We make science kits for schools and sell them through dealers. Teachers want a finished robot that pupils can program, watch working and repair: a four-wheeled firefighting robot car with a water pump and a camera. It finds a candle flame on a classroom floor, drives up to it without hitting anything ahead or beside it, and sweeps water across it. A phone can take over by radio.

It works indoors on smooth floors, near its own spilt water. Normal driving must not spill the water. Every drive must stop at one switch. Dealers have only hand tools, so a failed unit should be replaceable without a soldering iron. Courses are taught on the Uno R3 controller board (68.6 x 53.3 mm, pins at 2.54 mm), which must be used.

| Need | Target or limit |
|---|---|
| Volume | 200 a year |
| Size | 380 x 200 x 200 mm at most |
| Mass, dry | 1.1 kg at most |
| Water carried | 0.2 kg |
| Supply | 14.8 V nominal, rechargeable |
| Charging | USB-C; plug grip 12.35 x 6.5 mm |
| Running time | 30 min a charge or more |
| Speed on the level | 0.25 m/s or more |
| Turning | within a 450 mm circle |
| Clear height underneath | 8 mm or more |
| Flame height | 50 to 100 mm above the floor |
| Water reaches the floor | 150 mm or more ahead of the car |
| Water sweep | 60 degrees or more to each side |
| Spraying time per fill | 20 s or more |
| Water path | tight at 0.1 bar |
| Set down hard | 3 times its own weight |
| Parts and materials | US$90 at most |

---

## What water and pupils ask of the car

Full, the car may weigh about 1.1 kg, or 2.7 N on each wheel. The hard cases are turning on the spot, being set down at three times its weight, and spilt water near open electronics. At 200 a year and US$90, no piece can pay for a mould. I buy whatever is sold in quantity and make only what joins it.

## One deck, with the water in the middle

Two stacked decks would make a shorter car, but the cup would then stand over the boards, or the boards would hide each other from pupils. A single deck fits: cell holder 80, cup 101 and motor driver 43 mm add up to 224 mm, and the deck is 302 mm long with room for sensors and switch. The cup sits midway between the axles, so the car's balance changes little as it empties. All wire holes lie outside its 101 mm rim, and the controller hangs under the tail, sheltered by the deck.

The deck is 5 mm foamed PVC. It doesn't swell like plywood, and its roughly 170 cm³ weighs about 100 g at 0.6 g/cm³, where acrylic would weigh 200 g. With the whole car three times over at mid-span, the moment is 32 N x 150 / 4 = 1,200 N mm. Even if the deck were only 120 wide and 3.4 thick there, that is 5.2 MPa, against some 15 MPa for the sheet.

PVC gives off acid gas under a laser, so the sheet is routed. That suits the deck anyway, because shallow seats place the glued units without jigs. The router leaves round inside corners, so mortises and tenons get 2.2 mm reliefs. Mast, shelf, sensor post, camera tab and nozzle carrier come from the same sheet.

## Turning without steering

A steered axle with 150 mm wheelbase and 30 degrees of lock turns at 150 / tan 30 = 260 mm radius, already outside the 450 mm circle. I drive the left and right wheels at different speeds instead. The nozzle tip then sweeps the widest circle, about 380 mm.

A turning wheel needs at most friction x 2.7 N x 32.5 mm: 0.035 N m on a slippery floor (0.4) and 0.075 on a grippy one (0.85). The 1:90 hobby gear motor stalls at 0.14 N m, of which the driver leaves an estimated 0.11 with a whole side stalled, but lasts at only 0.04. Turns must therefore be short. Its acetal shaft runs directly in the plastic case, whose wear under 2.7 N is to be tested. Motor and matching 65 mm wheel are cheap stock parts, and 100 rpm gives 0.34 m/s.

The motors' narrow sides are glued into 0.75 mm seats under the deck, which puts its underside 43 mm above the floor. Controller, standoffs, shield and plugs take 25 mm of that under the tail. Their wires need another 7.

## Water without a hole in the cup

An outside centrifugal pump can't draw water over the rim, so it needs a sealed hole in a thin cup. A submersible pump needs none: its hose and lead go over the rim. The stock 280 ml cup holds 0.2 l plus the pump with the water 9 mm below the rim.

Open, the cup would spill on a sharp stop or bump, so its stock lid snaps onto the rim. The lid's holes for hose and lead are 14 and 8 mm wide. The one for filling is 25 mm wide and lies in the middle, where a wave lifts the surface least. About 640 of the mouth's 6,900 mm² stay open, or 9%, so the control software also ramps the speed over 0.65 s. That is 0.52 m/s², which tilts the surface by 0.52 / 9.81 x 45 = 2.4 mm, or up to 5 mm as a wave.

## Aiming low and sweeping

Sweeping by turning the whole car would keep the motors above their lasting torque on a grippy floor. A micro servo on a shelf turns only the nozzle. It gives 0.06 N m lasting and 0.18 peak; I estimate 0.03 N m for bending the soft 8 mm hose at full sweep. Only the front cable tie grips the hose. The rear one is a loose guide, which lets the bend spread along the arch. The servo's brass output shaft runs in the plastic case and carries just the light carrier, the nozzle and the hose's end.

A level nozzle at this height would shoot over a nearby candle. The elbow dips 34 degrees. With the jet leaving at an estimated 3.4 m/s, it crosses heights of 100 to 50 mm between about 65 and 130 mm ahead of the tip, and meets the floor some 185 mm ahead.

The 1.5 mm jet passes 1.77 mm² x 3.4 m/s = 6 ml/s. About 45 ml stays below the pump's inlet, so a fill lasts 155 / 6 = 26 s. Elbow and cap are printed in watertight resin, which needs no tool, and glued, the elbow to the hose and the cap to the elbow.

## From 14.8 V to 6 V motors

Four 18650 cells in series give 14.8 V. A step-down converter set to 8 V and 3.2 A feeds the two-channel driver, which drops at least 1.9 V and so leaves the motors 6.1 V at most. The converter hangs behind the mast on two screws and 3 mm spacers. The driver sits 2 mm deep in the deck, over a window for rising air, with 3.4 mm between the two heat sinks.

A fuse sits next to the cells. A rocker switch on the open tail cuts all drives.

## Eyes, ears and their wires

Three flame sensors hang under the nose, whose edge covers their eyes. Three ultrasonic sensors look ahead and to both sides. The front one has its own post, because servo and camera leads run down the front of the mast. The camera stands left of the mast.

A shield on the controller makes 5 V, switches the pump and takes twelve keyed plugs for supply and signals. The wires rise into these plugs from below, so drips run off them. Only the hose crosses the sweep joint.

## Building and repairing it

Motors, controller, shield and lower sensors go under the deck first. Cell holder, charger, switch and driver follow on top, then mast, post and tab with converter and camera. Next come shelf, servo and nozzle carrier, then cup, pump, lid and hose. Plugs, nozzle, wheels and cells come last.

Sheet joints are cemented. Small units sit in hot-melt glue, which warmth releases. The wheels pull off and the driver unscrews. Motors soldered together in pairs could be changed only with an iron, so each has its own leads to the driver's screw terminals, two leads to a terminal.

## Check against the brief

- **Volume:** met; no piece needs a mould.
- **Size:** met, about 340 x 176 x 176 mm over nozzle, tyres and hose.
- **Dry mass:** met by estimate, 910 g.
- **Water:** met, 0.2 kg.
- **Supply and controller board:** met; 4 x 3.7 = 14.8 V, and an Uno R3.
- **Charging:** met; a relief 13.5 mm wide and 1.2 deep behind the socket leaves 0.35 mm under the plug's grip.
- **Running time:** met; 2 Ah at the worst 3.1 A is 39 min.
- **Speed:** met on the level; of 0.34 m/s without load, a quarter may go to rolling drag; that would take 0.8 N a wheel, where a smooth floor takes about 0.1.
- **Turning:** the circle is met at 380 mm; motor heating in repeated turns is to be tested, and above 0.04 N m the control software must limit turns and force pauses.
- **Clear height:** met, about 11 mm under the plug wires.
- **Flame height, reach and spraying time:** to be tested; 185 mm and 26 s rest on the estimated jet speed.
- **Sweep:** 90 degrees to each side; hose torque to be tested.
- **Tightness at 0.1 bar:** to be tested at the glued joints.
- **Set down hard:** the deck holds by calculation; glued joints and motor shafts to be tested.
- **No spilling:** to be tested with ramped speed; still missed on a sharp stop or bump, because water can splash through the 9% of the mouth that the lid leaves open. How much gets out is to be tested. The filling hole must get a vented stopper, and hose and lead slit grommets.
- **One stop switch:** met on battery power; with a USB lead in the controller, servo and pump are to be tested. That lead also feeds the controller's 5 V pin, so a diode on the shield lets current only into this pin, with servo and pump ahead of it. A 1 kΩ resistor in the servo's signal keeps the controller from feeding the servo that way.
- **Repair without soldering:** met for the wheels, and for motors, driver, converter, radio, sensors, servo and pump if the spare comes with its leads and, where it has one, its plug; missed for the charger and the units wired to it, which are soldered. The charger must get plugs instead of soldered joints, for which the tail may need more room. The camera shares the servo's plug on the shield and must get its own. Whether dealers have warm air and a glue gun is to be asked.
- **Cost:** not costed; the parts must be priced against US$90 before release. Routed sheet, the stock cup and the hobby motors with their wheels serve it.
- **Finding the flame, avoiding obstacles, phone control:** to be tested; sensors and radio are in the model, but the control software isn't.
- **Spilt water:** not shown; driver, converter and cells stand open by the cup and must get splash covers.

Other weak spots are mine too. The cell holder covers the controller's screws; these must be locked, so that it unscrews from below. The camera must come off to be reprogrammed, because the tab covers its pins; these must be led out to a plug. Nearly empty cells can draw 3.1 A through a switch and a plug rated at 3 A. Both, and the charger's new power plugs, must be types rated above what the fuse carries for long; these may need more room, but 8 mm must stay clear under the car. A hand leaning on the nozzle strains the shelf's small glued joint.

The stronger switch and plug and the charger's plugs are not in the model that follows: their types, and their places in the tail and under the shield, have to be worked out first. To be done next:

1. Before release: fit the stronger switch and plug.
2. Also before release: make the charger exchangeable by hand, and make the other changes named above.

design.py (build123d, millimetres) builds the pieces and their assembly, and ends with product, the parts list, where each made piece names the folder of its shop programs. Its other words: bodies: what moves as one, the first standing still; joins: how the copies of a body hold; joints: a tree, each at 0 in the pose drawn; flexible: thin and springy; couples: gears, screws, belts and cables; rolls: how it runs on the floor; cables: drawn only; order: each copy with the way it comes from, and how far; show: about six seconds of the product at work; along: threaded on before the wire is fixed; tube: a soft hose that may be pinched shut; slings: cloth or cord fast to two bodies; in_place: wound, tied or threaded where it sits; yearly: how many are made in a year; spec: the ratings, loads, sizes and flows of such a product; drives: what moves each axis; tools: tool points with their payload. Part 1 of 3:

FILE: design.py
"""Four-wheel firefighting robot car: x forward, y to its left, origin on the floor between the axles."""

import functools
import math

from build123d import *


# Running gear
WHEEL_D = 65
WHEELBASE = 150
TRACK = 150
AXLE_Z = WHEEL_D / 2

# Deck
SHEET = 5  # foamed PVC
DECK_Z = 43  # underside
DECK_TOP = DECK_Z + SHEET
DECK_L = 302
DECK_W = 120  # between the wheels
WING_L = 75
WING_W = 168
NOSE_W = 170
NOSE_X = 111  # where the wheel cut-outs end
NOSE_R = 145
NOSE_ARC = 21  # degrees of NOSE_R to each side
CORNER_R = 2.5  # inside corners of the cut-outs
TIP_R = 1
SEAT = (47, 24)  # shallow seats that line up the gear motors and run out at the deck's edge
NEST = 0.8  # depth of the seats that locate whatever else is glued to the sheet
NEST_PLAY = 0.5
NEST_R = 1.1
TENON_W = 20  # hidden tenons locate mast, post and shelf while the glue sets
TENON_L = 4
TENON_LEAD = 0.5
JOINT_PLAY = 0.5  # takes a sheet that is 0.3 over size, and its paint
SEAT_PLAY = 0.2  # where a part is pushed home against one wall
RELIEF_D = 2.2  # frees the inside corners of tenons and mortises
MAST_HOLE = (117.5, 25, 13)  # wire holes, all outside the tub's drip line: x, y, diameter
MOTOR_HOLE = (84, 29, 7)  # on both sides
CHARGER_HOLE = (-116, -49.5, 9)
PUMP_HOLE = (-16, 54.5, 8)
DRIVER_SLOT = (58, -30, 18, 7)  # for the converter's feed and the driver's plug: x, y, length, width
PIN_SLOT = (14, 6)  # for a side sensor's pins and plug
GROOVE = 2  # takes a board's edge or a row of pins
BRIDGE_SEAT = 2  # sinks the driver clear of the converter's heat sink
BRIDGE_WINDOW = (46, 30)  # a cross under the driver, for its solder tails, rising air and spilt water
TAIL_ROOM = [(7, 24.1, 50, 5.5), (11.5, -24.1, 41, 5.5), (-29.5, -2.5, 12, 46),  # over the controller's solder tails, in its frame
             (30.6, 1.3, 6, 8.5), (-18.5, 1, 22, 43)]  # the Uno R3's ICSP header; its second header, crystal and the jack's rear lug
TAIL_DEPTH = 2
USB_ROOM = (6, 13)  # behind the charger, for the 12.35 x 6.5 grip of a USB Type-C plug; it runs out at the deck's edge
USB_DEPTH = 1.2
SCREW_HOLE = 3.4  # M3
COUNTERSINK = 6.9  # for ISO 10642 M3
SWITCH_AT = (-140.5, 10)  # on the open tail, away from the wheels
SWITCH_PANEL = 2  # the deck is thinned to this for the switch's snaps
SWITCH_RECESS = (14, 18)

# Mast, shelf, post, tab and carrier
STRIP = 30
MAST_X = 103  # its back
MAST_H = 77
SHELF_L = 53
SHELF_Z = DECK_TOP + MAST_H
SHELF_NOTCH = 3.5  # takes the mast's top tenon
TOP_TENON = SHELF_NOTCH - SEAT_PLAY
POST_X = 119.5
POST_H = 24
POST_EAR = 3  # the sensor's board leans on two ears, and its header drops between them
TAB_Y = (-5, 48)
TAB_Z = (76, 108)
TAB_TAIL = (-20, 8)  # reaches the converter's right screw: its end and its height
TAB_X = MAST_X - SHEET + NEST  # its back; it lies in a housing in the mast
CARRIER_L = 37
CARRIER_W = 10
CARRIER_BACK = 15.5  # behind the sweep axis
HORN_SCREW_X = 11  # to each side of the axis
HORN_ACCESS = 4.5  # for the horn's centre screw
SWEEP_X = 132.5
SWEEP = 90  # to each side

# Rim of the stock 65 x 26 wheel
WHEEL_W = 26
RIM_D = 51.5
RIM_BAND = (53.4, 20.8)  # diameter and width of the band between the tyre's beads
RIM_LIP_R = 23.8
RIM_STEP_R = 22.3
WINDOW_R = 20.6
WINDOW_ROUND = 3
SPOKES = 5
SPOKE_TIP_W = 6
SPOKE_TAPER = 13
SPOKE_Z = (9.5, 12)  # back and face, from the wheel's middle
DISH_R = 8.6
DISH_DEPTH = 1.1
BOSS_R = 5
HUB_D = 8.4
HUB_OUT = 1  # beyond the inner side
HUB_SEAT = 8
HUB_PLAY = 0.3  # of the bore's mouth on the shaft
HUB_DRAFT = 0.6
HUB_GRIP = 0.12  # interference of four crush ribs in the bore: on and off with about 50 N
CRUSH_RIB = (1, 6.3)  # diameter, length
HUB_CORE_D = 3.4
RIB_T = 1.4  # ribs behind the spokes
RIB_H = 4
ROOT_R = 0.8
DRAFT = 1
LEAD_IN = 0.5

# Tyre
SHOULDER_R = 1
TREADS = 25
TREAD_DEPTH = 0.7
TREAD_INSET = 0.8  # from the side wall
GROOVE_W = 1.5
GROOVE_Z = 6.5  # side grooves, from the middle
CHEVRON = 2.6
TYRE_WALL = 1.9
BEAD_W = 2.5

# Tub: a stock 101 mm deli cup
TUB_WALL = 0.6
TUB_H = 51
TUB_BASE_R = 38
TUB_FOOT_ROUND = 4
TUB_STEPS = [(42.8, 28, 0.4), (44.3, 35, 0.4), (45.6, 41, 1)]  # radius, height and width of each ring
TUB_MOUTH_R = 47.5
TUB_RIM_R = 50.5
TUB_SKIRT = 3.5
TUB_SEAT_D = 74.6
LID_WALL = 0.4
LID_PLAY = 0.1
LID_HOOK = 0.5  # under the rim's skirt
LID_HOLES = [(-10.3, -23.9, 14), (-11, 39, 8), (0, 0, 25)]  # for the hose, the pump's lead with its plug, and filling: x, y, diameter

# Hose and nozzle
HOSE_D = 8
HOSE_BORE = 6
HOSE_ON = 7  # pushed onto the pump
HOSE_GRIP = 0.3  # the outlet widens the hose's bore by a quarter; drawn widened to this much under it
HOSE_ARCH = [(-10, -24, 95), (-8, -26, 113), (-2, -27, 134), (9, -26, 152), (27, -22, 167), (48, -17, 172), (73, -10, 171), (99, -4, 165)]
GUIDE_X = 125  # the rear tie is left as wide as the carrier, so that the hose swings in it
TIE_X = 147
ELBOW_X = 155
ELBOW_D = 13
ELBOW_L = 14
ELBOW_R = 9
ELBOW_SOCKET = 10
ELBOW_BORE = 5
NOZZLE_DIP = 34
SPIGOT_D = 10
SPIGOT_L = 5
GLUE_PLAY = 0.2
CAP_D = (17, 12.5)
CAP_L = 13.5
CAP_FLUTES = 14
FLUTE_D = 2
FLUTE_L = 8
JET_D = 1.5
JET_L = 2

# Pump switch board: a shield on the Arduino Uno R3's pin rows and holes, in the controller's frame
PCB = 1.6
BOARD_X = (-24.5, 55.5)
BOARD_W = 56
BOARD_ROUND = 2
BOARD_HOLE = 3.2
STANDOFF = (5.5, 12)  # across flats, length
PLUG_KINDS = {  # JST: pitch; width beyond the poles and thickness, of its stem and of its head; the socket's rim and the plug's top above the board
    "PH": (2, (0.4, 3), (1.8, 4.5), 5.7, 7.9), "XH": (2.5, (0.9, 4.2), (2.3, 5.7), 7.1, 9.8)}
PLUG_FOOT = 0.8
PLUG_OFF = 0.55  # its poles lie off its middle, which keys it
CRIMP_DEPTH = 3.3
SOCKETS = {  # one for each unit: kind, poles, x, y; sockets of one size have their supply on the same poles
    "pack": ("XH", 2, 47.5, 7), "converter": ("XH", 3, 47.5, -8), "pump": ("PH", 2, 48, -22),
    "right sonar": ("PH", 4, -15.6, 16.5), "front sonar": ("PH", 4, -2.6, 16.5), "mast": ("PH", 5, 11.4, 16.5),
    "driver": ("PH", 7, 28.4, 16.5), "radio": ("PH", 4, 44.4, 16.5),
    "right flame": ("PH", 3, -13, -16), "middle flame": ("PH", 3, -2, -16), "left flame": ("PH", 3, 9, -16), "left sonar": ("PH", 4, 21, -16),
}

# Screws: diameter, length, and the head's diameter and height
DECK_SCREW = (3, 10, 6.72, 1.86)
BOARD_SCREW = (3, 8, 5.6, 2.4)
CONVERTER_SCREW = (2.9, 9.5, 5.5, 2.4)
CARRIER_SCREW = (2.2, 6.5, 4.2, 1.8)
CONVERTER_PILOT = 2.2
CARRIER_PILOT = 1.6
NUT = (5.5, 2.4)
SPACER = (6, 3.2, 3)  # outside, bore, length

# Size 130 motor, in the gear motors and the pump
CAN_D = 20.2
CAN_FLAT = 15.1
CAN_L = 20
CAN_WALL = 0.6
END_CAP_L = 4
CAN_NOTCH = (2, 3.6)  # where the can's tabs hold the end cap: length, width
TAG_AT = (-22, 5, -8.6)  # solder tags, at both signs of y
ROTOR_D = 11.4
ROTOR_SHAFT = 2

# TT gear motor: the wheel's shaft is z, the motor lies at -x
TT_W = 22.5
TT_T = 18.8
TT_NOSE = 11.3
TT_BACK = 26.3
TT_CRADLE = 35
TT_WALL = 1.2
TT_SPLIT = 11.4
TT_LUG = 14.3
TT_HOLES = (20.5, 17.5)
TT_SCREWS = (22.7, 10)
TT_SHAFT = 5.4
TT_FLAT = 3.7
TT_OUT = 9
TT_PIN = 11  # gear pin behind the shaft
TT_MODULE = 0.5
TT_STAGES = [(8, 27), (9, 35), (16, 28), (9, 35)]  # teeth from the motor on, 1:89.3
TT_Y = DECK_W / 2 - TT_T  # inner side
SEAT_DEPTH = AXLE_Z + TT_W / 2 - DECK_Z

# Micro servo: the ears' underside is z = 0, the longer end lies forward
SERVO_L = 22.8
SERVO_W = 12.2
SERVO_EARS = 32.3
SERVO_HOLES = 27.8
SERVO_AXIS = 6.1
SERVO_UP = 8
SERVO_DOWN = 15.9
SERVO_COLLAR = 12.6
SERVO_WALL = 0.6
SERVO_PIN = 5.8
SERVO_STAGES = [(10, 48), (10, 38), (9, 33), (8, 24)]  # teeth from the motor on, 1:201
SERVO_MID = SERVO_L / 2 - SERVO_AXIS
SERVO_WINDOW = (SERVO_L + 0.5, SERVO_W + 0.5)  # for an MG90S micro servo
SERVO_WINDOW_X = SWEEP_X + SERVO_MID - MAST_X
SERVO_NOTCH = (7, 5)  # astride the window's rear wall and under the ear; the servo's lead passes here as it is put in
SERVO_NOTCH_X = SERVO_WINDOW_X - SERVO_WINDOW[0] / 2
SPLINE_D = 4.8
HORN_L = 36
HORN_Z = (16.3, 18.3)
SERVO_PLUG = (14, 7.8, 2.6)  # JR, at the end of its 250 mm lead
EXTENSION = (18, 10, 4.6)  # the socket of its extension lead
EXTENSION_DEPTH = 9
EXTENSION_AT = (4, 14)

# Pump: the floor is z = 0, the inlet lies at +x
PUMP_AT = (-3, -23)
PUMP_D = 24
PUMP_Z = 12.5
PUMP_BACK = 35
PUMP_SPLIT = -4
PUMP_FRONT = 7
OUTLET_D = 7.5
OUTLET_BORE = 4.7
OUTLET_Y = -8
OUTLET_TOP = 33

# Cells and holder
CELL_D = 18.4
CELL_L = 65
CELL_PITCH = 19.5
HOLDER = (80, 77, 18.5)
HOLDER_WALL = 1
HOLDER_X = -91.5
CELL_STUD = 2
CELL_Z = HOLDER_WALL + CELL_D / 2

# Bought modules; their backs are drawn flat, and the small ones' tails are clipped and lie in the glue
PIN_PITCH = 2.54
SONAR = (45, 20)
SONAR_CAN = (16, 12, 26)  # diameter, height, spacing
SONAR_MOUTH = (12.6, 10.2)  # black ring: outside, inside
SONAR_PIN = (-16, -3.6)  # the pins' ends: below the middle, behind the board
SONAR_X = 121
SONAR_Y = 65
FLAME = (32, 14)
FLAME_EYE_Z = 6
FLAME_X = 121
FLAME_CORNER = (110.5, 50, 32)  # x, y, degrees outward
UNO = (68.6, 53.3)
UNO_ROWS = [(-4, 24.1, "SCL SDA AREF GND D13 D12 D11 D10 D9 D8"), (20.3, 24.1, "D7 D6 D5 D4 D3 D2 D1 D0"),  # its pin sockets: x, y, pins
            (2.5, -24.1, "NC IOREF RESET 3V3 5V GND GND VIN"), (22.9, -24.1, "A0 A1 A2 A3 A4 A5")]
UNO_HOLES = [(-20.3, -24.1), (31.8, -19), (31.8, 8.9)]  # those that have room for a standoff
UNO_X = -95
BRIDGE = 43
BRIDGE_X = 77
BRIDGE_HOLES = 37  # apart; the two rear ones, away from the heat sink, take screws
CONVERTER = (63, 37)
CONVERTER_AT = (12, 95)  # y, z
CONVERTER_HOLES = (56, 30)  # apart; the two lower ones take screws
GLUE_BED_AT = (8, 102.5)  # y, z
CAMERA = (27, 40.5)
CAMERA_AT = (33.5, 87)
CAMERA_BACK = 3
CAMERA_ROWS = (11.4, 7.5, 8.5)  # its two rows of eight pins: to each side, above the middle, behind the board
ANTENNA = (10, 1.5, 32)
RADIO = (37, 16)
RADIO_AT = (-13.5, -74.5)
CHARGER = (34, 18)
CHARGER_AT = (-125, -49.5)
USB_AT = (CHARGER_AT[0] - CHARGER[0] / 2 - 1, CHARGER_AT[1])  # its socket's mouth
THERMISTOR = (1.9, 5, 2)  # lies against the last cell
THERMISTOR_Y = -8
FUSE = (34, 10)
FUSE_AT = (-77, -48)  # next to the pack's plus lead, with room behind it to draw off its cap
FUSE_FOOT = (8.5, 11, 6)  # x, length, width
TAP_FUSE = (8, 3, 4)  # sleeved: length, thickness, lead to the rivet
SWITCH_RIM = (15, 10.5, 1.5)
SWITCH_CUT = (13.5, 8.5)
SWITCH_DEPTH = 10.5
SWITCH_TILT = 11
FILLET_LEG = 4  # hot-melt glue at the feet of mast and post, and beside the servo
TIE_W = 2.5
TIE_T = 0.9
WIRE_D = 1.5  # 22 AWG, the thickest that the plugs take
THIN_D = 1.1  # the servo's and the pump's own leads, and the cells' taps
BUNDLE_D = 5
SLACK_R = 20  # the widest bend of a wire
PLUG_BEND = 5.5  # from a plug's top to the corner of its wires

NEST_Z = DECK_TOP - NEST
SERVO_Z = SHELF_Z + SHEET
CARRIER_Z = SERVO_Z + HORN_Z[1]
HOSE_Z = CARRIER_Z + SHEET + HOSE_D / 2
STANDING = (Align.CENTER, Align.CENTER, Align.MIN)
SIDES = (-1, 1)


def blocks(z, *rows, mode=Mode.ADD):
    """Boxes (x, y, length, width, height) that stand on the level z."""
    for x, y, length, width, height in rows:
        with Locations((x, y, z)):
            Box(length, width, height, align=STANDING, mode=mode)


def posts(z, *rows, mode=Mode.ADD):
    """Cylinders (x, y, diameter, height) that stand on the level z."""
    for x, y, d, height in rows:
        with Locations((x, y, z)):
            Cylinder(d / 2, height, align=STANDING, mode=mode)


def rods(*rows, y=0, z=0, mode=Mode.ADD):
    """Cylinders (from x, to x, diameter) on one axis along x."""
    for start, end, d in rows:
        with Locations(Location(((start + end) / 2, y, z), (0, 90, 0))):
            Cylinder(d / 2, abs(end - start), mode=mode)


def pin_row(count):
    return [(k - (count - 1) / 2) * PIN_PITCH for k in range(count)]


# ---------------------------------------------------------------- sheet pieces

def deck_outline():
    half = DECK_L / 2
    with BuildSketch() as plan:
        with BuildLine():
            nose = CenterArc((half - NOSE_R, 0), NOSE_R, -NOSE_ARC, 2 * NOSE_ARC)
            TangentArc(nose @ 1, (NOSE_X, NOSE_W / 2), tangent=nose % 1)
            TangentArc(nose @ 0, (NOSE_X, -NOSE_W / 2), tangent=-(nose % 0))
            Line((NOSE_X, -NOSE_W / 2), (NOSE_X, NOSE_W / 2))
        make_face()
        mirror(about=Plane.YZ)
        Rectangle(2 * NOSE_X, DECK_W)
        Rectangle(WING_L, WING_W)
        fillet([v for v in plan.vertices() if abs(abs(v.Y) - DECK_W / 2) < 0.01], CORNER_R)
        fillet([v for v in plan.vertices() if abs(v.Y) > WING_W / 2 - 0.01], TIP_R)
    return plan.sketch


def opening(length, width):
    """A window for a square-cornered part, with a relief at each corner of its ends."""
    with BuildSketch() as window:
        Rectangle(length, width)
        with GridLocations(length, width - RELIEF_D, 2, 2):
            Circle(RELIEF_D / 2)
    return window.sketch


def mortise(width=SHEET + JOINT_PLAY):
    return opening(TENON_W + JOINT_PLAY, width).rotate(Axis.Z, 90)


def wire_holes():
    x, y, d = MOTOR_HOLE
    return [MAST_HOLE, (x, y, d), (x, -y, d), CHARGER_HOLE, PUMP_HOLE]


def mortises():
    return [(x + SHEET / 2, 0) for x in (MAST_X, POST_X)]


def motor_seats():
    x, y = WHEELBASE / 2 - TT_CRADLE - SEAT_PLAY + SEAT[0] / 2, TT_Y - SEAT_PLAY + SEAT[1] / 2
    return [(end * x, side * y) for end in SIDES for side in SIDES]


def wire_slots():
    """Rectangles (x, y, length, width) through the deck."""
    return [DRIVER_SLOT, *[(0, side * (SONAR_Y - PIN_SLOT[1] / 2), *PIN_SLOT) for side in SIDES]]


def bridge_window():
    return [(BRIDGE_X, 0, *BRIDGE_WINDOW), (BRIDGE_X, 0, *BRIDGE_WINDOW[::-1])]


def tail_room():
    return [(UNO_X + x, -y, length, width) for x, y, length, width in TAIL_ROOM]


def nest(x, y, size, turn=0, depth=NEST):
    """A seat for a part of this size: x, y, length, width, degrees, depth."""
    return x, y, size[0] + NEST_PLAY, size[1] + NEST_PLAY, turn, depth


def upper_nests():
    return [nest(HOLDER_X, 0, HOLDER), nest(*CHARGER_AT, CHARGER), nest(FUSE_AT[0] + FUSE_FOOT[0], FUSE_AT[1], FUSE_FOOT[1:]),
            nest(BRIDGE_X, 0, (BRIDGE, BRIDGE), depth=BRIDGE_SEAT), nest(*USB_AT, USB_ROOM, depth=USB_DEPTH)]


def flame_spots():
    x, y, turn = FLAME_CORNER
    return [(FLAME_X, 0, 0), *[(x, side * y, side * turn) for side in SIDES]]


def lower_nests():
    return [*[nest(x, y, FLAME, turn) for x, y, turn in flame_spots()], nest(*RADIO_AT, RADIO), nest(*EXTENSION_AT, EXTENSION)]


def sonar_grooves():
    """Each as the two ends of its centre line."""
    return [[(end * SONAR[0] / 2, side * (SONAR_Y + PCB / 2)) for end in SIDES] for side in SIDES]


def controller_holes():
    return [(UNO_X + x, -y) for x, y in UNO_HOLES]


def bridge_holes():
    return [(BRIDGE_X - BRIDGE_HOLES / 2, side * BRIDGE_HOLES / 2) for side in SIDES]


def switch_opening():
    return opening(*SWITCH_CUT).rotate(Axis.Z, 90)


def rounded(rectangles):
    with BuildSketch() as plan:
        for x, y, length, width in rectangles:
            with Locations((x, y)):
                RectangleRounded(length, width, CORNER_R)
    return plan.sketch


def grooves(lines):
    with BuildSketch() as plan:
        for start, end in lines:
            SlotCenterPoint((Vector(start) + Vector(end)) / 2, end, GROOVE)
    return plan.sketch


def make_deck():
    with BuildPart() as deck:
        extrude(deck_outline(), SHEET)
        with BuildSketch():
            with Locations(*mortises()):
                add(mortise())
            with Locations(SWITCH_AT):
                add(switch_opening())
            add(rounded(wire_slots() + bridge_window()))
            for x, y, d in wire_holes():
                with Locations((x, y)):
                    Circle(d / 2)
            with Locations(*bridge_holes()):
                Circle(SCREW_HOLE / 2)
        extrude(amount=SHEET, mode=Mode.SUBTRACT)
        for rectangles, depth in (([(*spot, *SEAT) for spot in motor_seats()], SEAT_DEPTH), (tail_room(), TAIL_DEPTH),
                                  ([(*SWITCH_AT, *SWITCH_RECESS)], SHEET - SWITCH_PANEL)):
            extrude(rounded(rectangles), depth, mode=Mode.SUBTRACT)
        for nests, top in ((lower_nests(), False), (upper_nests(), True)):
            for x, y, length, width, turn, depth in nests:
                with BuildSketch(Plane.XY.offset(SHEET - depth if top else 0)):
                    with Locations((x, y)):
                        RectangleRounded(length, width, NEST_R, rotation=turn)
                extrude(amount=depth, mode=Mode.SUBTRACT)
        with BuildSketch(Plane.XY.offset(SHEET)):
            Circle(TUB_SEAT_D / 2)
            add(grooves(sonar_grooves()))
        extrude(amount=-NEST, mode=Mode.SUBTRACT)
        with Locations(*[(x, y, SHEET - NEST) for x, y in controller_holes()]):
            CounterSinkHole(SCREW_HOLE / 2, COUNTERSINK / 2, SHEET, 90)
    return deck.part


def upright_outline(height, top_tenon=0, relieved=True):
    """A strip that stands on y = 0, with a tenon in the deck."""
    with BuildSketch() as plan:
        Rectangle(STRIP, height, align=(Align.CENTER, Align.MIN))
        for shoulder, way, length in [(0, -1, TENON_L)] + [(height, 1, top_tenon)] * bool(top_tenon):
            with Locations((0, shoulder + way * length / 2)):
                Rectangle(TENON_W, length)
            if relieved:
                chamfer(plan.vertices().group_by(Axis.Y)[0 if way < 0 else -1], TENON_LEAD)
                with Locations(*[(side * TENON_W / 2, shoulder + way * RELIEF_D / 2) for side in SIDES]):
                    Circle(RELIEF_D / 2, mode=Mode.SUBTRACT)
    return plan.sketch


def tab_housing():
    """Rectangles in the mast's back, for the tab and for its tail; they run out at the edges."""
    floor, height = TAB_Z[0] - DECK_TOP, TAB_Z[1] - TAB_Z[0] + SEAT_PLAY
    tail = TAB_TAIL[1] + CORNER_R
    return [(TAB_Y[0] + STRIP / 2, floor + height / 2, STRIP, height), (0, floor + tail / 2, STRIP + 4 * CORNER_R, tail)]


def make_mast():
    with BuildPart() as mast:
        extrude(upright_outline(MAST_H, TOP_TENON), SHEET)
        extrude(rounded(tab_housing()), NEST, mode=Mode.SUBTRACT)
    return mast.part


def post_outline(relieved=True):
    notch = (4 * PIN_PITCH + JOINT_PLAY, 2 * POST_EAR)
    with BuildSketch() as plan:
        add(upright_outline(POST_H + POST_EAR, relieved=relieved))
        with Locations((0, POST_H + POST_EAR)):
            add(opening(*notch) if relieved else Rectangle(*notch, mode=Mode.PRIVATE), mode=Mode.SUBTRACT)
    return plan.sketch


def post_rebate():
    """The rectangle in front of the ears, where the sensor's board stands."""
    return 0, POST_H + POST_EAR, STRIP + 4 * CORNER_R, 2 * POST_EAR


def make_sensor_post():
    with BuildPart() as post:
        extrude(post_outline(), SHEET)
        extrude(Pos(0, 0, SONAR_X - POST_X) * rounded([post_rebate()]), SHEET, mode=Mode.SUBTRACT)
    return post.part


def make_shelf():
    with BuildPart() as shelf:
        Box(SHELF_L, STRIP, SHEET, align=(Align.MIN, Align.CENTER, Align.MIN))
        extrude(Pos(SERVO_WINDOW_X, 0) * opening(*SERVO_WINDOW), SHEET, mode=Mode.SUBTRACT)
        with BuildSketch():
            with Locations((SERVO_NOTCH_X, 0)):
                RectangleRounded(*SERVO_NOTCH, NEST_R)
        extrude(amount=SHEET, mode=Mode.SUBTRACT)
        extrude(Pos(SEAT_PLAY / 2, 0) * mortise(2 * SHEET), SHELF_NOTCH, mode=Mode.SUBTRACT)  # runs out at the back
    return shelf.part


def tab_outline():
    """x is the car's y, and y = 0 the tab's lower edge."""
    (right, left), (end, tail), height = TAB_Y, TAB_TAIL, TAB_Z[1] - TAB_Z[0]
    with BuildSketch() as plan:
        Polygon((end, 0), (left, 0), (left, height), (right, height), (right, tail), (end, tail), align=None)
        fillet([v for v in plan.vertices() if abs(v.X - right) < 0.01], CORNER_R)
    return plan.sketch


def converter_holes():
    return [(CONVERTER_AT[0] + side * CONVERTER_HOLES[0] / 2, CONVERTER_AT[1] - CONVERTER_HOLES[1] / 2 - TAB_Z[0]) for side in SIDES]


def camera_slots():
    x, y, _ = CAMERA_ROWS
    return [[(CAMERA_AT[0] + side * x, CAMERA_AT[1] + y + end * 3.5 * PIN_PITCH - TAB_Z[0]) for end in SIDES] for side in SIDES]


def make_camera_tab():
    with BuildPart() as tab:
        extrude(tab_outline(), SHEET)
        extrude(grooves(camera_slots()), SHEET, mode=Mode.SUBTRACT)
        posts(0, *[(x, y, CONVERTER_PILOT, SHEET) for x, y in converter_holes()], mode=Mode.SUBTRACT)
    return tab.part


def horn_holes():
    return [(CARRIER_BACK + side * HORN_SCREW_X, 0) for side in SIDES]


def make_nozzle_carrier():
    with BuildPart() as carrier:
        Box(CARRIER_L, CARRIER_W, SHEET, align=(Align.MIN, Align.CENTER, Align.MIN))
        posts(0, (CARRIER_BACK, 0, HORN_ACCESS, SHEET), *[(x, y, CARRIER_PILOT, SHEET) for x, y in horn_holes()], mode=Mode.SUBTRACT)
    return carrier.part


# ---------------------------------------------------------------- bought: wheel

def shaft_section(play=0):
    with BuildSketch() as section:
        Circle((TT_SHAFT + play) / 2)
        Rectangle(TT_FLAT + play, 2 * TT_SHAFT, mode=Mode.INTERSECT)
    return section.sketch


def make_rim():
    half, (back, face) = WHEEL_W / 2, SPOKE_Z
    slope = math.tan(math.radians(DRAFT))
    seat, band, band_z = RIM_D / 2, RIM_BAND[0] / 2, RIM_BAND[1] / 2
    hub_end = -half - HUB_OUT
    hub_root = HUB_D / 2 + (back - hub_end) * slope
    spoke_root = SPOKE_TIP_W / 2 + WINDOW_R * math.tan(math.radians(SPOKE_TAPER))
    with BuildPart() as rim:
        with BuildSketch(Plane.XZ) as barrel:  # with its stepped lip
            Polygon((RIM_LIP_R + (half + back) * slope, -half), (seat, -half), (seat, -band_z), (band - band_z * slope, -band_z), (band, 0),
                    (band - band_z * slope, band_z), (seat, band_z), (seat, half), (RIM_LIP_R + 0.3, half), (RIM_LIP_R, face - 0.4),
                    (RIM_STEP_R, face - 0.4), (RIM_STEP_R, face - 1.1), (WINDOW_R, face - 1.1), (WINDOW_R, back), (RIM_LIP_R, back), align=None)
            fillet(barrel.vertices().sort_by_distance((RIM_LIP_R, back, 0))[0], ROOT_R)
        revolve(axis=Axis.Z)
        with BuildSketch(Plane.XY.offset(back)) as star:
            with PolarLocations(0, SPOKES):
                Polygon((0, -spoke_root), (spoke_root / math.tan(math.radians(SPOKE_TAPER)), 0), (0, spoke_root), align=None)
            fillet([v for v in star.vertices() if math.hypot(v.X, v.Y) < WINDOW_R], WINDOW_ROUND)
            Circle(RIM_STEP_R + 0.4, mode=Mode.INTERSECT)
        extrude(amount=face - back)
        with BuildSketch(Plane.XZ):  # dish round the domed hub cap
            with BuildLine():
                Polyline((0, face), (DISH_R, face), (DISH_R - DISH_DEPTH, face - DISH_DEPTH), (BOSS_R, face - DISH_DEPTH), (BOSS_R - 0.4, face - 0.5))
                TangentArc((0, face - 0.1), (BOSS_R - 0.4, face - 0.5), tangent=(1, 0))
                Line((0, face - 0.1), (0, face))
            make_face()
        revolve(axis=Axis.Z, mode=Mode.SUBTRACT)
        with Locations((0, 0, hub_end)):
            Cone(HUB_D / 2, hub_root, back - hub_end, align=STANDING)
        fillet([e for e in rim.edges().filter_by(GeomType.CIRCLE) if abs(e.radius - hub_root) < 0.01], ROOT_R)
        with BuildSketch(Plane.XY.offset(back)):
            with PolarLocations((RIM_LIP_R + HUB_D / 2) / 2, SPOKES):
                Rectangle(RIM_LIP_R - HUB_D / 2 + 1, RIB_T)
        extrude(amount=-RIB_H, taper=2 * DRAFT)
        extrude(Pos(0, 0, hub_end) * shaft_section(HUB_PLAY), HUB_SEAT, taper=HUB_DRAFT, mode=Mode.SUBTRACT)
        chamfer(rim.faces().sort_by(Axis.Z)[0].inner_wires()[0].edges(), LEAD_IN)
        rib_d, rib_l = CRUSH_RIB
        flat, flank = ((size - HUB_GRIP + rib_d) / 2 for size in (TT_FLAT, TT_SHAFT))
        with Locations(*[(x * side, y * side, hub_end + HUB_SEAT - rib_l) for x, y in ((flat, 0), (0, flank)) for side in SIDES]):
            Cylinder(rib_d / 2, rib_l, align=STANDING)
            Cone(rib_d / 5, rib_d / 2, rib_d, align=(Align.CENTER, Align.CENTER, Align.MAX))  # lead-in
        with Locations((0, 0, hub_end + HUB_SEAT)):
            deep = back - hub_end - HUB_SEAT
            Cone(HUB_CORE_D / 2, HUB_CORE_D / 2 - deep * slope, deep, align=STANDING, mode=Mode.SUBTRACT)
    return rim.part


def tyre_section(radius, half, inner, corner):
    """A section with a spherical crown, that stands on the radius inner."""
    shoulder = math.sqrt(radius ** 2 - half ** 2)
    with BuildSketch(Plane.XZ) as section:
        with BuildLine():
            ThreePointArc((shoulder, -half), (radius, 0), (shoulder, half))
            Polyline((shoulder, half), (inner, half), (inner, -half), (shoulder, -half))
        make_face()
        fillet(section.vertices().group_by(Axis.X)[-1], corner)
    return section.sketch


def make_tyre():
    radius, half, bead = WHEEL_D / 2, WHEEL_W / 2, RIM_D / 2
    block = math.pi * WHEEL_D / TREADS / 2 - GROOVE_W / 2
    near, far = GROOVE_W / 2, GROOVE_Z - GROOVE_W / 2
    with BuildSketch(Plane.YZ.offset(bead + TREAD_DEPTH)) as row:  # one row of tread blocks: two slanted, two on the shoulders
        Polygon((CHEVRON - block, near), (CHEVRON + block, near), (block, far), (-block, far), align=None)
        with Locations((-CHEVRON / 4, far + GROOVE_W)):
            Rectangle(2 * block, half, align=(Align.CENTER, Align.MIN))
        mirror(about=Plane.XZ)
    with BuildPart() as tyre:
        for k in range(TREADS):
            turn = Rot(0, 0, k * 360 / TREADS)
            extrude(turn * row.sketch, radius - bead, dir=(turn * Pos(1, 0, 0)).position)
        revolve(tyre_section(radius, half - TREAD_INSET, bead, SHOULDER_R), Axis.Z, mode=Mode.INTERSECT)
        revolve(tyre_section(radius - TREAD_DEPTH, half, bead, SHOULDER_R), Axis.Z)
        revolve(tyre_section(radius - TREAD_DEPTH - TYRE_WALL, half - BEAD_W, bead - 1, SHOULDER_R), Axis.Z, mode=Mode.SUBTRACT)
    return tyre.part


# ---------------------------------------------------------------- water side

def tub_wall():
    """The outside of the tub from its axis to the underside of its rim, as (radius, height)."""
    rings = [point for r, z, step in TUB_STEPS for point in ((r, z), (r + step, z + step))]
    return [(0, 0), (TUB_BASE_R, 0), *rings, (TUB_MOUTH_R, TUB_H - TUB_WALL)]


def make_tub():
    outside = [*tub_wall(), (TUB_RIM_R - 2 * TUB_WALL, TUB_H - TUB_WALL), (TUB_RIM_R - TUB_WALL, TUB_H - TUB_SKIRT)]
    inside = [(0, TUB_WALL), (TUB_BASE_R - TUB_WALL, TUB_WALL), *[(r - TUB_WALL, z + TUB_WALL / 2) for r, z in tub_wall()[2:-1]],
              (TUB_MOUTH_R - TUB_WALL, TUB_H), (TUB_RIM_R - TUB_WALL, TUB_H), (TUB_RIM_R, TUB_H - TUB_SKIRT)]
    with BuildPart() as tub:
        with BuildSketch(Plane.XZ) as section:
            Polygon(*outside, *inside[::-1], align=None)
            for (r, z), radius in ((outside[1], TUB_FOOT_ROUND), (inside[1], TUB_FOOT_ROUND - TUB_WALL), (inside[-2], 1.2), (inside[-3], 1)):
                fillet(section.vertices().sort_by_distance((r, z, 0))[0], radius)
        revolve(axis=Axis.Z)
    return tub.part


def make_tub_lid():
    """Lies on the rim and hooks under its skirt; in the tub's frame."""
    low, inside = TUB_H - TUB_SKIRT - LID_PLAY, TUB_RIM_R + LID_PLAY
    outside, top = inside + LID_WALL, TUB_H + LID_WALL
    with BuildPart() as lid:
        with BuildSketch(Plane.XZ):
            Polygon((0, TUB_H), (inside, TUB_H), (inside, low), (inside - LID_HOOK, low), (inside - LID_HOOK, low - 0.3), (inside, low - 1),
                    (outside, low - 1), (outside, top), (0, top), align=None)
        revolve(axis=Axis.Z)
        posts(TUB_H, *[(x, y, d, LID_WALL) for x, y, d in LID_HOLES], mode=Mode.SUBTRACT)
    return lid.part


def outlet_top():
    return Vector(PUMP_AT[0] + OUTLET_Y, PUMP_AT[1], NEST_Z + TUB_WALL + OUTLET_TOP)


def make_hose():
    mouth, tied = outlet_top(), Vector(GUIDE_X - TIE_W, 0, HOSE_Z)
    start = mouth + Vector(0, 0, 4)
    with BuildLine() as path:
        Spline(start, *HOSE_ARCH, tied, tangents=((0, 0, 1), (1, 0, 0)), tangent_scalars=(1, 1))
        Line(tied, (ELBOW_X + ELBOW_SOCKET, 0, HOSE_Z))
    with BuildPart() as hose:
        with BuildSketch(Plane(start)):
            Circle(HOSE_D / 2)
            Circle(HOSE_BORE / 2, mode=Mode.SUBTRACT)
        sweep(path=path.wire())
        with BuildSketch(Plane(mouth, x_dir=(1, 0, 0), z_dir=(0, -1, 0))):  # stretched over the pump's outlet
            wide = (OUTLET_D - HOSE_GRIP) / 2
            Polygon((wide, -HOSE_ON), (wide + 1, -HOSE_ON), (wide + 1, 0), (HOSE_D / 2, 4), (HOSE_BORE / 2, 4), (wide, 0), align=None)
        revolve(axis=Axis(mouth, (0, 0, 1)))
    return hose.part


def elbow_end():
    """Where the cap seats on the elbow; its z is the way of the jet."""
    dip = math.radians(NOZZLE_DIP)
    return Plane((ELBOW_L + ELBOW_R * math.sin(dip), 0, ELBOW_R * (math.cos(dip) - 1)), x_dir=(0, 1, 0), z_dir=(math.cos(dip), 0, -math.sin(dip)))


def make_nozzle_elbow():
    end, socket = elbow_end(), HOSE_D + GLUE_PLAY
    with BuildPart() as elbow:
        with BuildSketch():  # the socket for the hose, rounded off toward it
            with BuildLine():
                Polyline((6, ELBOW_D / 2), (ELBOW_L, ELBOW_D / 2), (ELBOW_L, ELBOW_BORE / 2), (ELBOW_SOCKET, ELBOW_BORE / 2), (ELBOW_SOCKET, socket / 2),
                         (LEAD_IN, socket / 2), (0, socket / 2 + LEAD_IN / 2), (0, socket / 2 + 1))
                TangentArc((6, ELBOW_D / 2), (0, socket / 2 + 1), tangent=(-1, 0))
            make_face()
        revolve(axis=Axis.X)
        with BuildSketch(Plane.YZ.offset(ELBOW_L)):
            Circle(ELBOW_D / 2)
            Circle(ELBOW_BORE / 2, mode=Mode.SUBTRACT)
        revolve(axis=Axis((ELBOW_L, 0, -ELBOW_R), (0, 1, 0)), revolution_arc=NOZZLE_DIP)
        with BuildSketch(end):
            Circle(SPIGOT_D / 2)
            Circle(ELBOW_BORE / 2, mode=Mode.SUBTRACT)
        extrude(amount=SPIGOT_L)
        chamfer(elbow.faces().sort_by(Axis(end.origin, end.z_dir))[-1].outer_wire().edges(), LEAD_IN)
    return elbow.part


def make_nozzle_cap():
    base, tip, socket = CAP_D[0] / 2, CAP_D[1] / 2, (SPIGOT_D + GLUE_PLAY) / 2
    lean = math.degrees(math.atan((base - tip) / CAP_L))
    with BuildPart() as cap:
        with BuildSketch(Plane.XZ) as section:
            Polygon((socket + LEAD_IN, 0), (base, 0), (tip, CAP_L), (JET_D / 2, CAP_L), (JET_D / 2, CAP_L - JET_L), (ELBOW_BORE / 2, SPIGOT_L + LEAD_IN),
                    (socket, SPIGOT_L + LEAD_IN), (socket, LEAD_IN), align=None)
            fillet(section.vertices().sort_by_distance((tip, CAP_L, 0))[0], 1)
        revolve(axis=Axis.Z)
        with PolarLocations(base + FLUTE_D / 5, CAP_FLUTES):
            with Locations(Rot(0, -lean * 0.7, 0)):
                Cylinder(FLUTE_D / 2, 2 * FLUTE_L, mode=Mode.SUBTRACT)
    return cap.part


def make_pump_switch_board():
    with BuildPart() as board:
        with BuildSketch():
            with Locations((sum(BOARD_X) / 2, 0)):
                RectangleRounded(BOARD_X[1] - BOARD_X[0], BOARD_W, BOARD_ROUND)
            with Locations(*UNO_HOLES):
                Circle(BOARD_HOLE / 2, mode=Mode.SUBTRACT)
        extrude(amount=PCB)
    return board.part


def socket_poles(name):
    """Its poles on the board, from the first."""
    kind, count, x, y = SOCKETS[name]
    return [(x + (k - (count - 1) / 2) * PLUG_KINDS[kind][0], y) for k in range(count)]


# ---------------------------------------------------------------- bought: motors and gearing

def toothed(teeth, module, shift=0.0, turn=0.0):
    """An involute spur gear's outline with backlash; a tooth points along x, turned by so many pitches."""
    pitch, pressure = teeth * module / 2, math.radians(20)
    base, root, tip = pitch * math.cos(pressure), pitch - (1.25 - shift) * module, pitch + (0.85 + shift) * module

    def flank(r, k, side):
        angle = math.acos(min(base / r, 1))
        half = (math.pi / 2 - 0.2 + 2 * shift * math.tan(pressure)) / teeth + math.tan(pressure) - pressure - math.tan(angle) + angle
        around = (k + turn) * 2 * math.pi / teeth + side * half
        return Vector(r * math.cos(around), r * math.sin(around))

    edges = []
    for k in range(teeth):
        for side in SIDES:
            edges.append(Edge.make_three_point_arc(*(flank(r, k, side) for r in (root, (root + tip) / 2, tip))))
        edges += [Edge.make_line(flank(tip, k, -1), flank(tip, k, 1)), Edge.make_line(flank(root, k, 1), flank(root, k + 1, -1))]
    return Face(Wire(edges))


def pinion(teeth, module, low, high, toward):
    """Teeth from z = low to high, one of them pointing toward +x or -x."""
    extrude(Pos(0, 0, low) * toothed(teeth, module, 0.3, teeth / 2 * (toward < 0)), high - low, dir=(0, 0, 1))


def gear_wheel(teeth, module, low, high, toward):
    """Teeth from z = low to high, with a gap toward +x or -x."""
    extrude(Pos(0, 0, low) * toothed(teeth, module, -0.3, 0.5 + teeth / 2 * (toward < 0)), high - low, dir=(0, 0, 1))


def can_section(less=0):
    """The flat-sided can, across the x axis."""
    with BuildSketch(Plane.YZ) as section:
        Circle(CAN_D / 2 - less)
        Rectangle(CAN_D + 3, CAN_FLAT - 2 * less, mode=Mode.INTERSECT)
    return section.sketch


def make_motor_can():
    with BuildPart() as can:
        extrude(can_section(), -CAN_L)
        extrude(Pos(-CAN_WALL, 0, 0) * can_section(CAN_WALL), -CAN_L, mode=Mode.SUBTRACT)
        rods((-1.5, 1.5, 6))  # front bush
        rods((-2, 2, ROTOR_SHAFT + 0.06), mode=Mode.SUBTRACT)
        length, width = CAN_NOTCH
        blocks(-width / 2, *[(x, side * CAN_D / 2, length, 2, width) for x in (length / 2 - CAN_L, -length) for side in SIDES], mode=Mode.SUBTRACT)  # and the magnets' stops
    return can.part


def make_motor_magnets():
    with BuildPart() as magnets:
        extrude(Pos(-3, 0, 0) * can_section(CAN_WALL), -12)
        rods((0, -CAN_L, ROTOR_D + 1), mode=Mode.SUBTRACT)
        Box(2 * CAN_L, 6, CAN_D, mode=Mode.SUBTRACT)
    return magnets.part


def make_motor_end_cap():
    end = -CAN_L - END_CAP_L
    with BuildPart() as cap:
        extrude(Pos(-CAN_L, 0, 0) * can_section(), -END_CAP_L)
        fillet(cap.faces().sort_by(Axis.X)[0].edges(), 0.8)
        rods((end, end - 1.8, 10))
        blocks(-CAN_NOTCH[1] / 2, *[(-CAN_L - END_CAP_L / 2, side * CAN_D / 2, END_CAP_L, 2, CAN_NOTCH[1]) for side in SIDES], mode=Mode.SUBTRACT)
        rods((-CAN_L, end + 1, 10), (end + 1, end - 1.2, ROTOR_SHAFT + 0.06), mode=Mode.SUBTRACT)
    return cap.part


def make_motor_brushes():
    x, y, z = TAG_AT
    with BuildPart() as brushes:
        blocks(z, *[(x, side * y, 2, 2.2, -z - CAN_FLAT / 2) for side in SIDES])  # solder tags
        blocks(-4.4, *[(x, side * 2.2, 1.6, 0.2, 5.4) for side in SIDES])
    return brushes.part


def armature(reach):
    """Three poles, windings and commutator on a shaft that stands so far out of the can."""
    with BuildPart() as rotor:
        with BuildSketch(Plane.YZ.offset(-5)):
            Circle(ROTOR_D / 2)
            with PolarLocations(ROTOR_D / 2, 3):
                Rectangle(3, 1.4, mode=Mode.SUBTRACT)
        extrude(amount=-8)
        rods((-2.5, -16, 8), (-16, -22.8, 4), (-25, reach, ROTOR_SHAFT))
    return rotor.part


def make_motor_rotor():
    teeth = TT_STAGES[0][0]
    reach = TT_BACK - TT_PIN - TT_STAGES[0][1] * TT_MODULE / 2 + 1.5
    with BuildPart() as rotor:
        add(armature(reach))
        extrude(Plane.YZ.offset(reach - 4) * toothed(teeth, TT_MODULE), 4, dir=(1, 0, 0))
    return rotor.part


@functools.cache
def gear_case():
    hole_x, hole_y = TT_HOLES
    mid = TT_T / 2
    with BuildPart() as case:
        blocks(0, ((TT_NOSE - TT_BACK) / 2, 0, TT_NOSE + TT_BACK, TT_W, TT_T))
        fillet(case.edges().filter_by(Axis.Z).group_by(Axis.X)[-1], 5)
        chamfer(case.faces().sort_by(Axis.Z)[-1].edges() + case.faces().sort_by(Axis.Z)[0].edges(), 0.5)
        with BuildSketch(Plane.XY.offset(TT_WALL)):  # the gears' room
            with Locations((-4.2, 0)):
                RectangleRounded(2 * (TT_NOSE - TT_WALL + 4.2), TT_W - 2 * TT_WALL, 3.8)
            with Locations((-20, 0)):
                Rectangle(9, 6.4)
            with Locations((-TT_PIN, 0)):
                Circle(8.5)
        extrude(amount=TT_T - 2 * TT_WALL, mode=Mode.SUBTRACT)
        with BuildPart(Plane((-TT_BACK, 0, mid))):  # the motor's cradle
            extrude(Pos(-TT_BACK, 0, mid) * can_section(-1.1), TT_BACK - TT_CRADLE)
            extrude(Pos(-TT_BACK, 0, mid) * can_section(-0.05), TT_BACK - TT_CRADLE, mode=Mode.SUBTRACT)
        rods((-TT_BACK, -20, 6.1), z=mid, mode=Mode.SUBTRACT)
        blocks(mid - 1.5, (TT_LUG - 0.6, 0, 6, 5.4, 3))
        for z in (-0.3, TT_T - 0.8):  # hooks for the strap
            blocks(z, (-30, 0, 2, 3, 1.1))
        posts(-2, (-TT_PIN, 0, 4, 2))  # locating peg
        posts(TT_T, (0, 0, 9, 0.4))
        posts(0.2, (-TT_PIN, 0, 1.5, TT_T - 0.4), mode=Mode.SUBTRACT)
        posts(-1, (0, 0, TT_SHAFT + 0.1, 2 * TT_T), (TT_LUG, 0, 3, TT_T), *[(-hole_x, side * hole_y / 2, 3, 2 * TT_T) for side in SIDES], mode=Mode.SUBTRACT)
        for side in SIDES:
            posts(3, (-TT_SCREWS[0], side * TT_SCREWS[1] / 2, 2, TT_T), mode=Mode.SUBTRACT)
            posts(TT_T - 1.6, (-TT_SCREWS[0], side * TT_SCREWS[1] / 2, 3.8, 2), mode=Mode.SUBTRACT)
    return case.part


def make_gear_case():
    with BuildPart() as half:
        add(gear_case())
        split(bisect_by=Plane.XY.offset(TT_SPLIT), keep=Keep.BOTTOM)
    return half.part


def make_gear_case_cover():
    with BuildPart() as half:
        add(gear_case())
        split(bisect_by=Plane.XY.offset(TT_SPLIT), keep=Keep.TOP)
    return half.part


def make_gear_case_steel():
    """The gear pin and the two case screws."""
    x, spacing = TT_SCREWS
    with BuildPart() as steel:
        posts(0.2, (-TT_PIN, 0, 1.5, TT_T - 0.4))
        for side in SIDES:
            posts(4, (-x, side * spacing / 2, 2, TT_T - 5.6))
            posts(TT_T - 1.6, (-x, side * spacing / 2, 3.5, 1.4))
            blocks(TT_T - 0.9, (-x, side * spacing / 2, 2.2, 0.5, 1), (-x, side * spacing / 2, 0.5, 2.2, 1), mode=Mode.SUBTRACT)
    return steel.part


def make_motor_strap():
    end, inside = -TT_BACK - CAN_L - END_CAP_L - 1.8, CAN_FLAT + 2.2
    with BuildPart() as strap:
        blocks((TT_T - inside) / 2 - 0.6, ((end - 0.6 - 27.5) / 2, 0, -27.5 - end + 0.6, 6, inside + 1.2))
        blocks((TT_T - inside) / 2, (end + 20, 0, 40, 7, inside), mode=Mode.SUBTRACT)
        blocks(-1, (-30, 0, 2.2, 3.2, TT_T + 2), mode=Mode.SUBTRACT)
    return strap.part


def make_crown_gear():
    teeth = TT_STAGES[0][1]
    radius = teeth * TT_MODULE / 2
    with BuildPart() as gear:
        pinion(TT_STAGES[1][0], TT_MODULE, 1.3, 5.2, 1)
        posts(5.2, (0, 0, 2 * radius + 1.1, 1.5))
        posts(6.7, (0, 0, 3.6, 5.4))
        with BuildSketch(Plane.YZ.offset(radius - 0.55), mode=Mode.PRIVATE) as flank:
            Polygon((-0.45, 6.7), (0.45, 6.7), (0.1, 7.8), (-0.1, 7.8), align=None)
        tooth = extrude(flank.sketch, 1, mode=Mode.PRIVATE)
        with PolarLocations(0, teeth):
            add(tooth)
        posts(0, (0, 0, 1.56, TT_T), mode=Mode.SUBTRACT)
    return gear.part


def make_idler_gear():
    with BuildPart() as gear:
        gear_wheel(TT_STAGES[1][1], TT_MODULE, 2, 4.8, -1)
        posts(1.3, (0, 0, 7, 8))
        pinion(TT_STAGES[2][0], TT_MODULE, 8.4, 14.4, -1)
        posts(0, (0, 0, TT_SHAFT + 0.1, TT_T), mode=Mode.SUBTRACT)
    return gear.part


def make_pin_gear():
    with BuildPart() as gear:
        gear_wheel(TT_STAGES[2][1], TT_MODULE, 12.2, 14.2, 1)
        pinion(TT_STAGES[3][0], TT_MODULE, 14.2, 17.5, 1)
        posts(0, (0, 0, 1.56, TT_T), mode=Mode.SUBTRACT)
    return gear.part


def make_output_shaft():
    with BuildPart() as shaft:
        extrude(Pos(0, 0, -TT_OUT) * shaft_section(), TT_T + 2 * TT_OUT)
        posts(-0.5, (0, 0, TT_SHAFT, TT_T + 1))
        gear_wheel(TT_STAGES[3][1], TT_MODULE, 14.5, 17.5, -1)
        for z in (-TT_OUT, TT_T + TT_OUT - 7):
            posts(z, (0, 0, 1.8, 7), mode=Mode.SUBTRACT)
    return shaft.part


def servo_pitch(stage):
    """The pitch diameters of a stage's pinion and wheel, less their play."""
    return [2 * SERVO_PIN * teeth / sum(SERVO_STAGES[stage]) - 0.1 for teeth in SERVO_STAGES[stage]]


def make_servo_case():
    wall, high = SERVO_WALL, SERVO_UP + SERVO_DOWN
    with BuildPart() as case:
        blocks(-SERVO_DOWN, (SERVO_MID, 0, SERVO_L, SERVO_W, high))
        fillet(case.edges().filter_by(Axis.Z), 0.6)
        with BuildSketch():
            with Locations((SERVO_MID, 0)):
                RectangleRounded(SERVO_EARS, SERVO_W, 1)
                with GridLocations(SERVO_HOLES, 0, 2, 1):
                    Circle(1, mode=Mode.SUBTRACT)
        extrude(amount=2.5)
        posts(SERVO_UP, (0, 0, 11.6, SERVO_COLLAR - SERVO_UP), (SERVO_PIN + 0.5, 0, 5.6, SERVO_COLLAR - SERVO_UP))
        for z in (-SERVO_DOWN + wall, 2.4):  # rooms below and above the gear deck
            blocks(z, (SERVO_MID, 0, SERVO_L - 2 * wall, SERVO_W - 2 * wall, (1.4 if z < 0 else SERVO_UP - wall) - z), mode=Mode.SUBTRACT)
        posts(3, (0, 0, 10.2, SERVO_COLLAR - 4.2), (SERVO_PIN, 0, 4.6, SERVO_COLLAR - 4.2), mode=Mode.SUBTRACT)
        posts(0, (0, 0, 1.4, 3), (2 * SERVO_PIN, 0, 3, 3), mode=Mode.SUBTRACT)
        posts(1.4, (SERVO_PIN, 0, 1, SERVO_COLLAR - 2))  # gear pin
        posts(SERVO_UP, (0, 0, SPLINE_D + 0.1, SERVO_UP), mode=Mode.SUBTRACT)
        with BuildSketch(Plane.XY.offset(-SERVO_DOWN + 4)):  # seam of the floor
            with Locations((SERVO_MID, 0)):
                Rectangle(SERVO_L + 1, SERVO_W + 1)
                RectangleRounded(SERVO_L - 0.4, SERVO_W - 0.4, 0.5, mode=Mode.SUBTRACT)
        extrude(amount=0.25, mode=Mode.SUBTRACT)
        blocks(-SERVO_DOWN + 4.6, (SERVO_MID + SERVO_L / 2, 0, 0.5, 7.5, 3), mode=Mode.SUBTRACT)  # recess in the front face
        for x, y in corner_holes(SERVO_L, SERVO_W, 1.8):  # heads of the four case screws
            posts(-SERVO_DOWN, (SERVO_MID + x, y, 2.4, 0.3), mode=Mode.SUBTRACT)
            posts(-SERVO_DOWN, (SERVO_MID + x, y, 1.9, 0.3))
    return case.part


def make_servo_motor():
    with BuildPart() as motor:
        with BuildSketch(Plane.XY.offset(1.4)):
            with Locations((2 * SERVO_PIN, 0)):
                Circle(5)
                Rectangle(8, 10, mode=Mode.INTERSECT)
        extrude(amount=-12)
        posts(-8, (2 * SERVO_PIN, 0, 1.06, 10), mode=Mode.SUBTRACT)
    return motor.part

def make_servo_potentiometer():
    """With the control board under it."""
    with BuildPart() as pot:
        posts(-3.6, (0, 0, 10, 5))
        blocks(-12, *[(-3.5, y, 0.4, 0.8, 8.4) for y in pin_row(3)])
        blocks(-12.8, (3, 0, 16, 9.5, 0.8))
        blocks(-14.2, (3, 0, 5, 4, 1.4))
        posts(-2.6, (0, 0, 1.36, 5), mode=Mode.SUBTRACT)
    return pot.part


def make_servo_gears():
    with BuildPart() as gears:
        posts(-7.9, (2 * SERVO_PIN, 0, 1, 10.5))
        posts(2.5, (2 * SERVO_PIN, 0, servo_pitch(0)[0], 1.5))
        for stage, (x, low, high, bore) in enumerate([(SERVO_PIN, 2.9, 5.5, 1), (0, 4.4, 7.4, 1.4), (SERVO_PIN, 6.2, 11.2, 1)]):
            posts(low, (x, 0, servo_pitch(stage)[1], 0.9), (x, 0, servo_pitch(stage + 1)[0], high - low))
            posts(low, (x, 0, bore, high - low), mode=Mode.SUBTRACT)
    return gears.part


def make_servo_output():
    with BuildPart() as output:
        posts(-2.5, (0, 0, 1.3, 11))  # turns the potentiometer
        posts(8.2, (0, 0, servo_pitch(3)[1], 3.1))
        posts(11.3, (0, 0, SPLINE_D, HORN_Z[0] - 11.3))
        posts(HORN_Z[0] - 4, (0, 0, 2, 4), mode=Mode.SUBTRACT)
    return output.part


def make_servo_horn():
    low, top = HORN_Z
    with BuildPart() as horn:
        with BuildSketch(Plane.XY.offset(low)):
            with BuildLine():
                Polyline((HORN_L / 2 - 2, 2), (0, 3.3), (2 - HORN_L / 2, 2))
                ThreePointArc((2 - HORN_L / 2, 2), (-HORN_L / 2, 0), (2 - HORN_L / 2, -2))
                mirror(about=Plane.XZ, objects=Polyline((HORN_L / 2 - 2, 2), (0, 3.3), (2 - HORN_L / 2, 2), mode=Mode.PRIVATE))
                ThreePointArc((HORN_L / 2 - 2, 2), (HORN_L / 2, 0), (HORN_L / 2 - 2, -2))
            make_face()
            with Locations(*[(side * x, 0) for side in SIDES for x in range(5, 18, 3)]):
                Circle(0.5, mode=Mode.SUBTRACT)
            with GridLocations(2 * HORN_SCREW_X, 0, 2, 1):  # drilled out for the carrier's screws
                Circle(CARRIER_SCREW[0] / 2 + 0.05, mode=Mode.SUBTRACT)
        extrude(amount=top - low)
        posts(SERVO_COLLAR + 0.5, (0, 0, 7.2, top - SERVO_COLLAR - 0.5))
        posts(SERVO_COLLAR, (0, 0, SPLINE_D, low - SERVO_COLLAR), (0, 0, 2.1, top), mode=Mode.SUBTRACT)
        posts(low + 0.7, (0, 0, 4.4, 2), mode=Mode.SUBTRACT)
    return horn.part


def make_servo_horn_screw():
    seat = HORN_Z[0] + 0.7
    with BuildPart() as screw:
        posts(seat - 4, (0, 0, 2, 4))
        posts(seat, (0, 0, 4, 1.2))
        blocks(seat + 0.5, (0, 0, 2.4, 0.5, 1), (0, 0, 0.5, 2.4, 1), mode=Mode.SUBTRACT)
    return screw.part


def make_servo_plug():
    """Pushed home in the extension's socket, and in its frame."""
    with BuildPart() as plug:
        blocks((EXTENSION[2] - SERVO_PLUG[2]) / 2, (EXTENSION[0] / 2 - EXTENSION_DEPTH + SERVO_PLUG[0] / 2, 0, *SERVO_PLUG))
    return plug.part


def make_extension_socket():
    _, width, height = SERVO_PLUG
    with BuildPart() as shroud:
        Box(*EXTENSION, align=STANDING)
        fillet(shroud.edges().filter_by(Axis.Z), 0.6)
        blocks((EXTENSION[2] - height) / 2, (EXTENSION[0] / 2, 0, 2 * EXTENSION_DEPTH, width, height), mode=Mode.SUBTRACT)
    return shroud.part


def make_pump_shell():
    with BuildPart() as shell:
        rods((-PUMP_BACK, PUMP_SPLIT, PUMP_D), z=PUMP_Z)
        fillet(shell.faces().sort_by(Axis.X)[0].edges(), 2)
        blocks(0, (-19, 0, 22, 12, 3))  # foot
        rods((-PUMP_BACK + 1.5, PUMP_SPLIT - 3.5, CAN_D + 0.1), (PUMP_SPLIT - 4, PUMP_SPLIT, 6), z=PUMP_Z, mode=Mode.SUBTRACT)
    return shell.part


def make_pump_cover():
    with BuildPart() as cover:
        rods((PUMP_SPLIT, PUMP_FRONT, PUMP_D), z=PUMP_Z)
        fillet(cover.faces().sort_by(Axis.X)[-1].edges(), 1.2)
        rods((PUMP_FRONT, PUMP_FRONT + 3, 7), z=PUMP_Z)
        posts(PUMP_Z, (0, OUTLET_Y, OUTLET_D, OUTLET_TOP - PUMP_Z))
        rods((PUMP_SPLIT, PUMP_FRONT - 1.5, PUMP_D - 3), (0, PUMP_FRONT + 3, 5), z=PUMP_Z, mode=Mode.SUBTRACT)
        posts(PUMP_Z, (0, OUTLET_Y, OUTLET_BORE, OUTLET_TOP), mode=Mode.SUBTRACT)
    return cover.part


def make_pump_seal():
    with BuildPart() as seal:
        rods((PUMP_SPLIT - 2, PUMP_SPLIT, 6.3), z=PUMP_Z)
        rods((PUMP_SPLIT - 2, PUMP_SPLIT, ROTOR_SHAFT - 0.3), z=PUMP_Z, mode=Mode.SUBTRACT)
    return seal.part


def make_pump_impeller():
    """On the motor's rotor; x = 0 is the can's front."""
    with BuildPart() as impeller:
        add(armature(8))
        rods((4, 5, 15), (5, 8.5, 4))
        with BuildSketch(Plane.YZ.offset(5)):
            with PolarLocations(4.5, 4):
                Rectangle(5.6, 1)
        extrude(amount=4.5)
    return impeller.part


# ---------------------------------------------------------------- bought: supply

def cell_rows():
    """Each cell's x in the holder, and the side of its plus pole."""
    return [((k - 1.5) * CELL_PITCH, -1 if k % 2 else 1) for k in range(4)]


def make_cell():
    with BuildPart() as cell:
        Cylinder(CELL_D / 2, CELL_L - 1.2, align=STANDING)
        chamfer(cell.edges().filter_by(GeomType.CIRCLE), 0.4)
        posts(CELL_L - 1.2, (0, 0, 6.6, 1.2))
    return cell.part


def make_holder_tray():
    length, width, height = HOLDER
    with BuildPart() as tray:
        Box(*HOLDER, align=STANDING)
        fillet(tray.edges().filter_by(Axis.Y).group_by(Axis.Z)[-1], 4)
        with BuildSketch():
            RectangleRounded(length, width, HOLDER_WALL)
        extrude(amount=height, mode=Mode.INTERSECT)
        blocks(HOLDER_WALL, (0, 0, length - 2 * HOLDER_WALL, width - 2 * HOLDER_WALL, height), mode=Mode.SUBTRACT)
        blocks(HOLDER_WALL, *[(k * CELL_PITCH, 0, 0.7, width - 2 * HOLDER_WALL, 6) for k in (-1, 0, 1)])
        with BuildSketch(*[Plane.XZ.offset(side * width / 4) for side in SIDES]):  # sprung lips that close over the cells
            with Locations(*[(k * CELL_PITCH, CELL_Z) for k in range(-2, 3)]):
                Polygon((-0.35, -4), (0.35, -4), (0.35, 1.8), (1, 3.45), (0.3, 4.8), (-0.3, 4.8), (-1, 3.45), (-0.35, 1.8), align=None)
        extrude(amount=5, both=True)
        blocks(height / 2, (0, 0, length, width / 3, height), mode=Mode.SUBTRACT)  # room for fingers
        for x, _ in cell_rows():
            with Locations(*[Location((x, side * width / 2, CELL_Z), (90, 0, 0)) for side in SIDES]):
                Cylinder(4, 0.8, mode=Mode.SUBTRACT)
                Cylinder(1, 2 * HOLDER_WALL, mode=Mode.SUBTRACT)
    return tray.part


def make_holder_contacts():
    """A riveted stud at each plus pole and a conical spring, drawn pressed, at each minus pole."""
    wall = HOLDER[1] / 2 - HOLDER_WALL
    with BuildPart() as contacts:
        for x, plus in cell_rows():
            for side, reach in ((plus, CELL_STUD), (-plus, 2 * wall - CELL_L - CELL_STUD)):
                with Locations(Plane((x, side * wall, CELL_Z), z_dir=(0, -side, 0))):
                    Cone(5, 3, reach, align=STANDING)
                    posts(-HOLDER_WALL, (0, 0, 2, HOLDER_WALL), (0, 0, 4, 0.4))
                    posts(-HOLDER_WALL, (0, 0, 1.4, 1.5), mode=Mode.SUBTRACT)
    return contacts.part
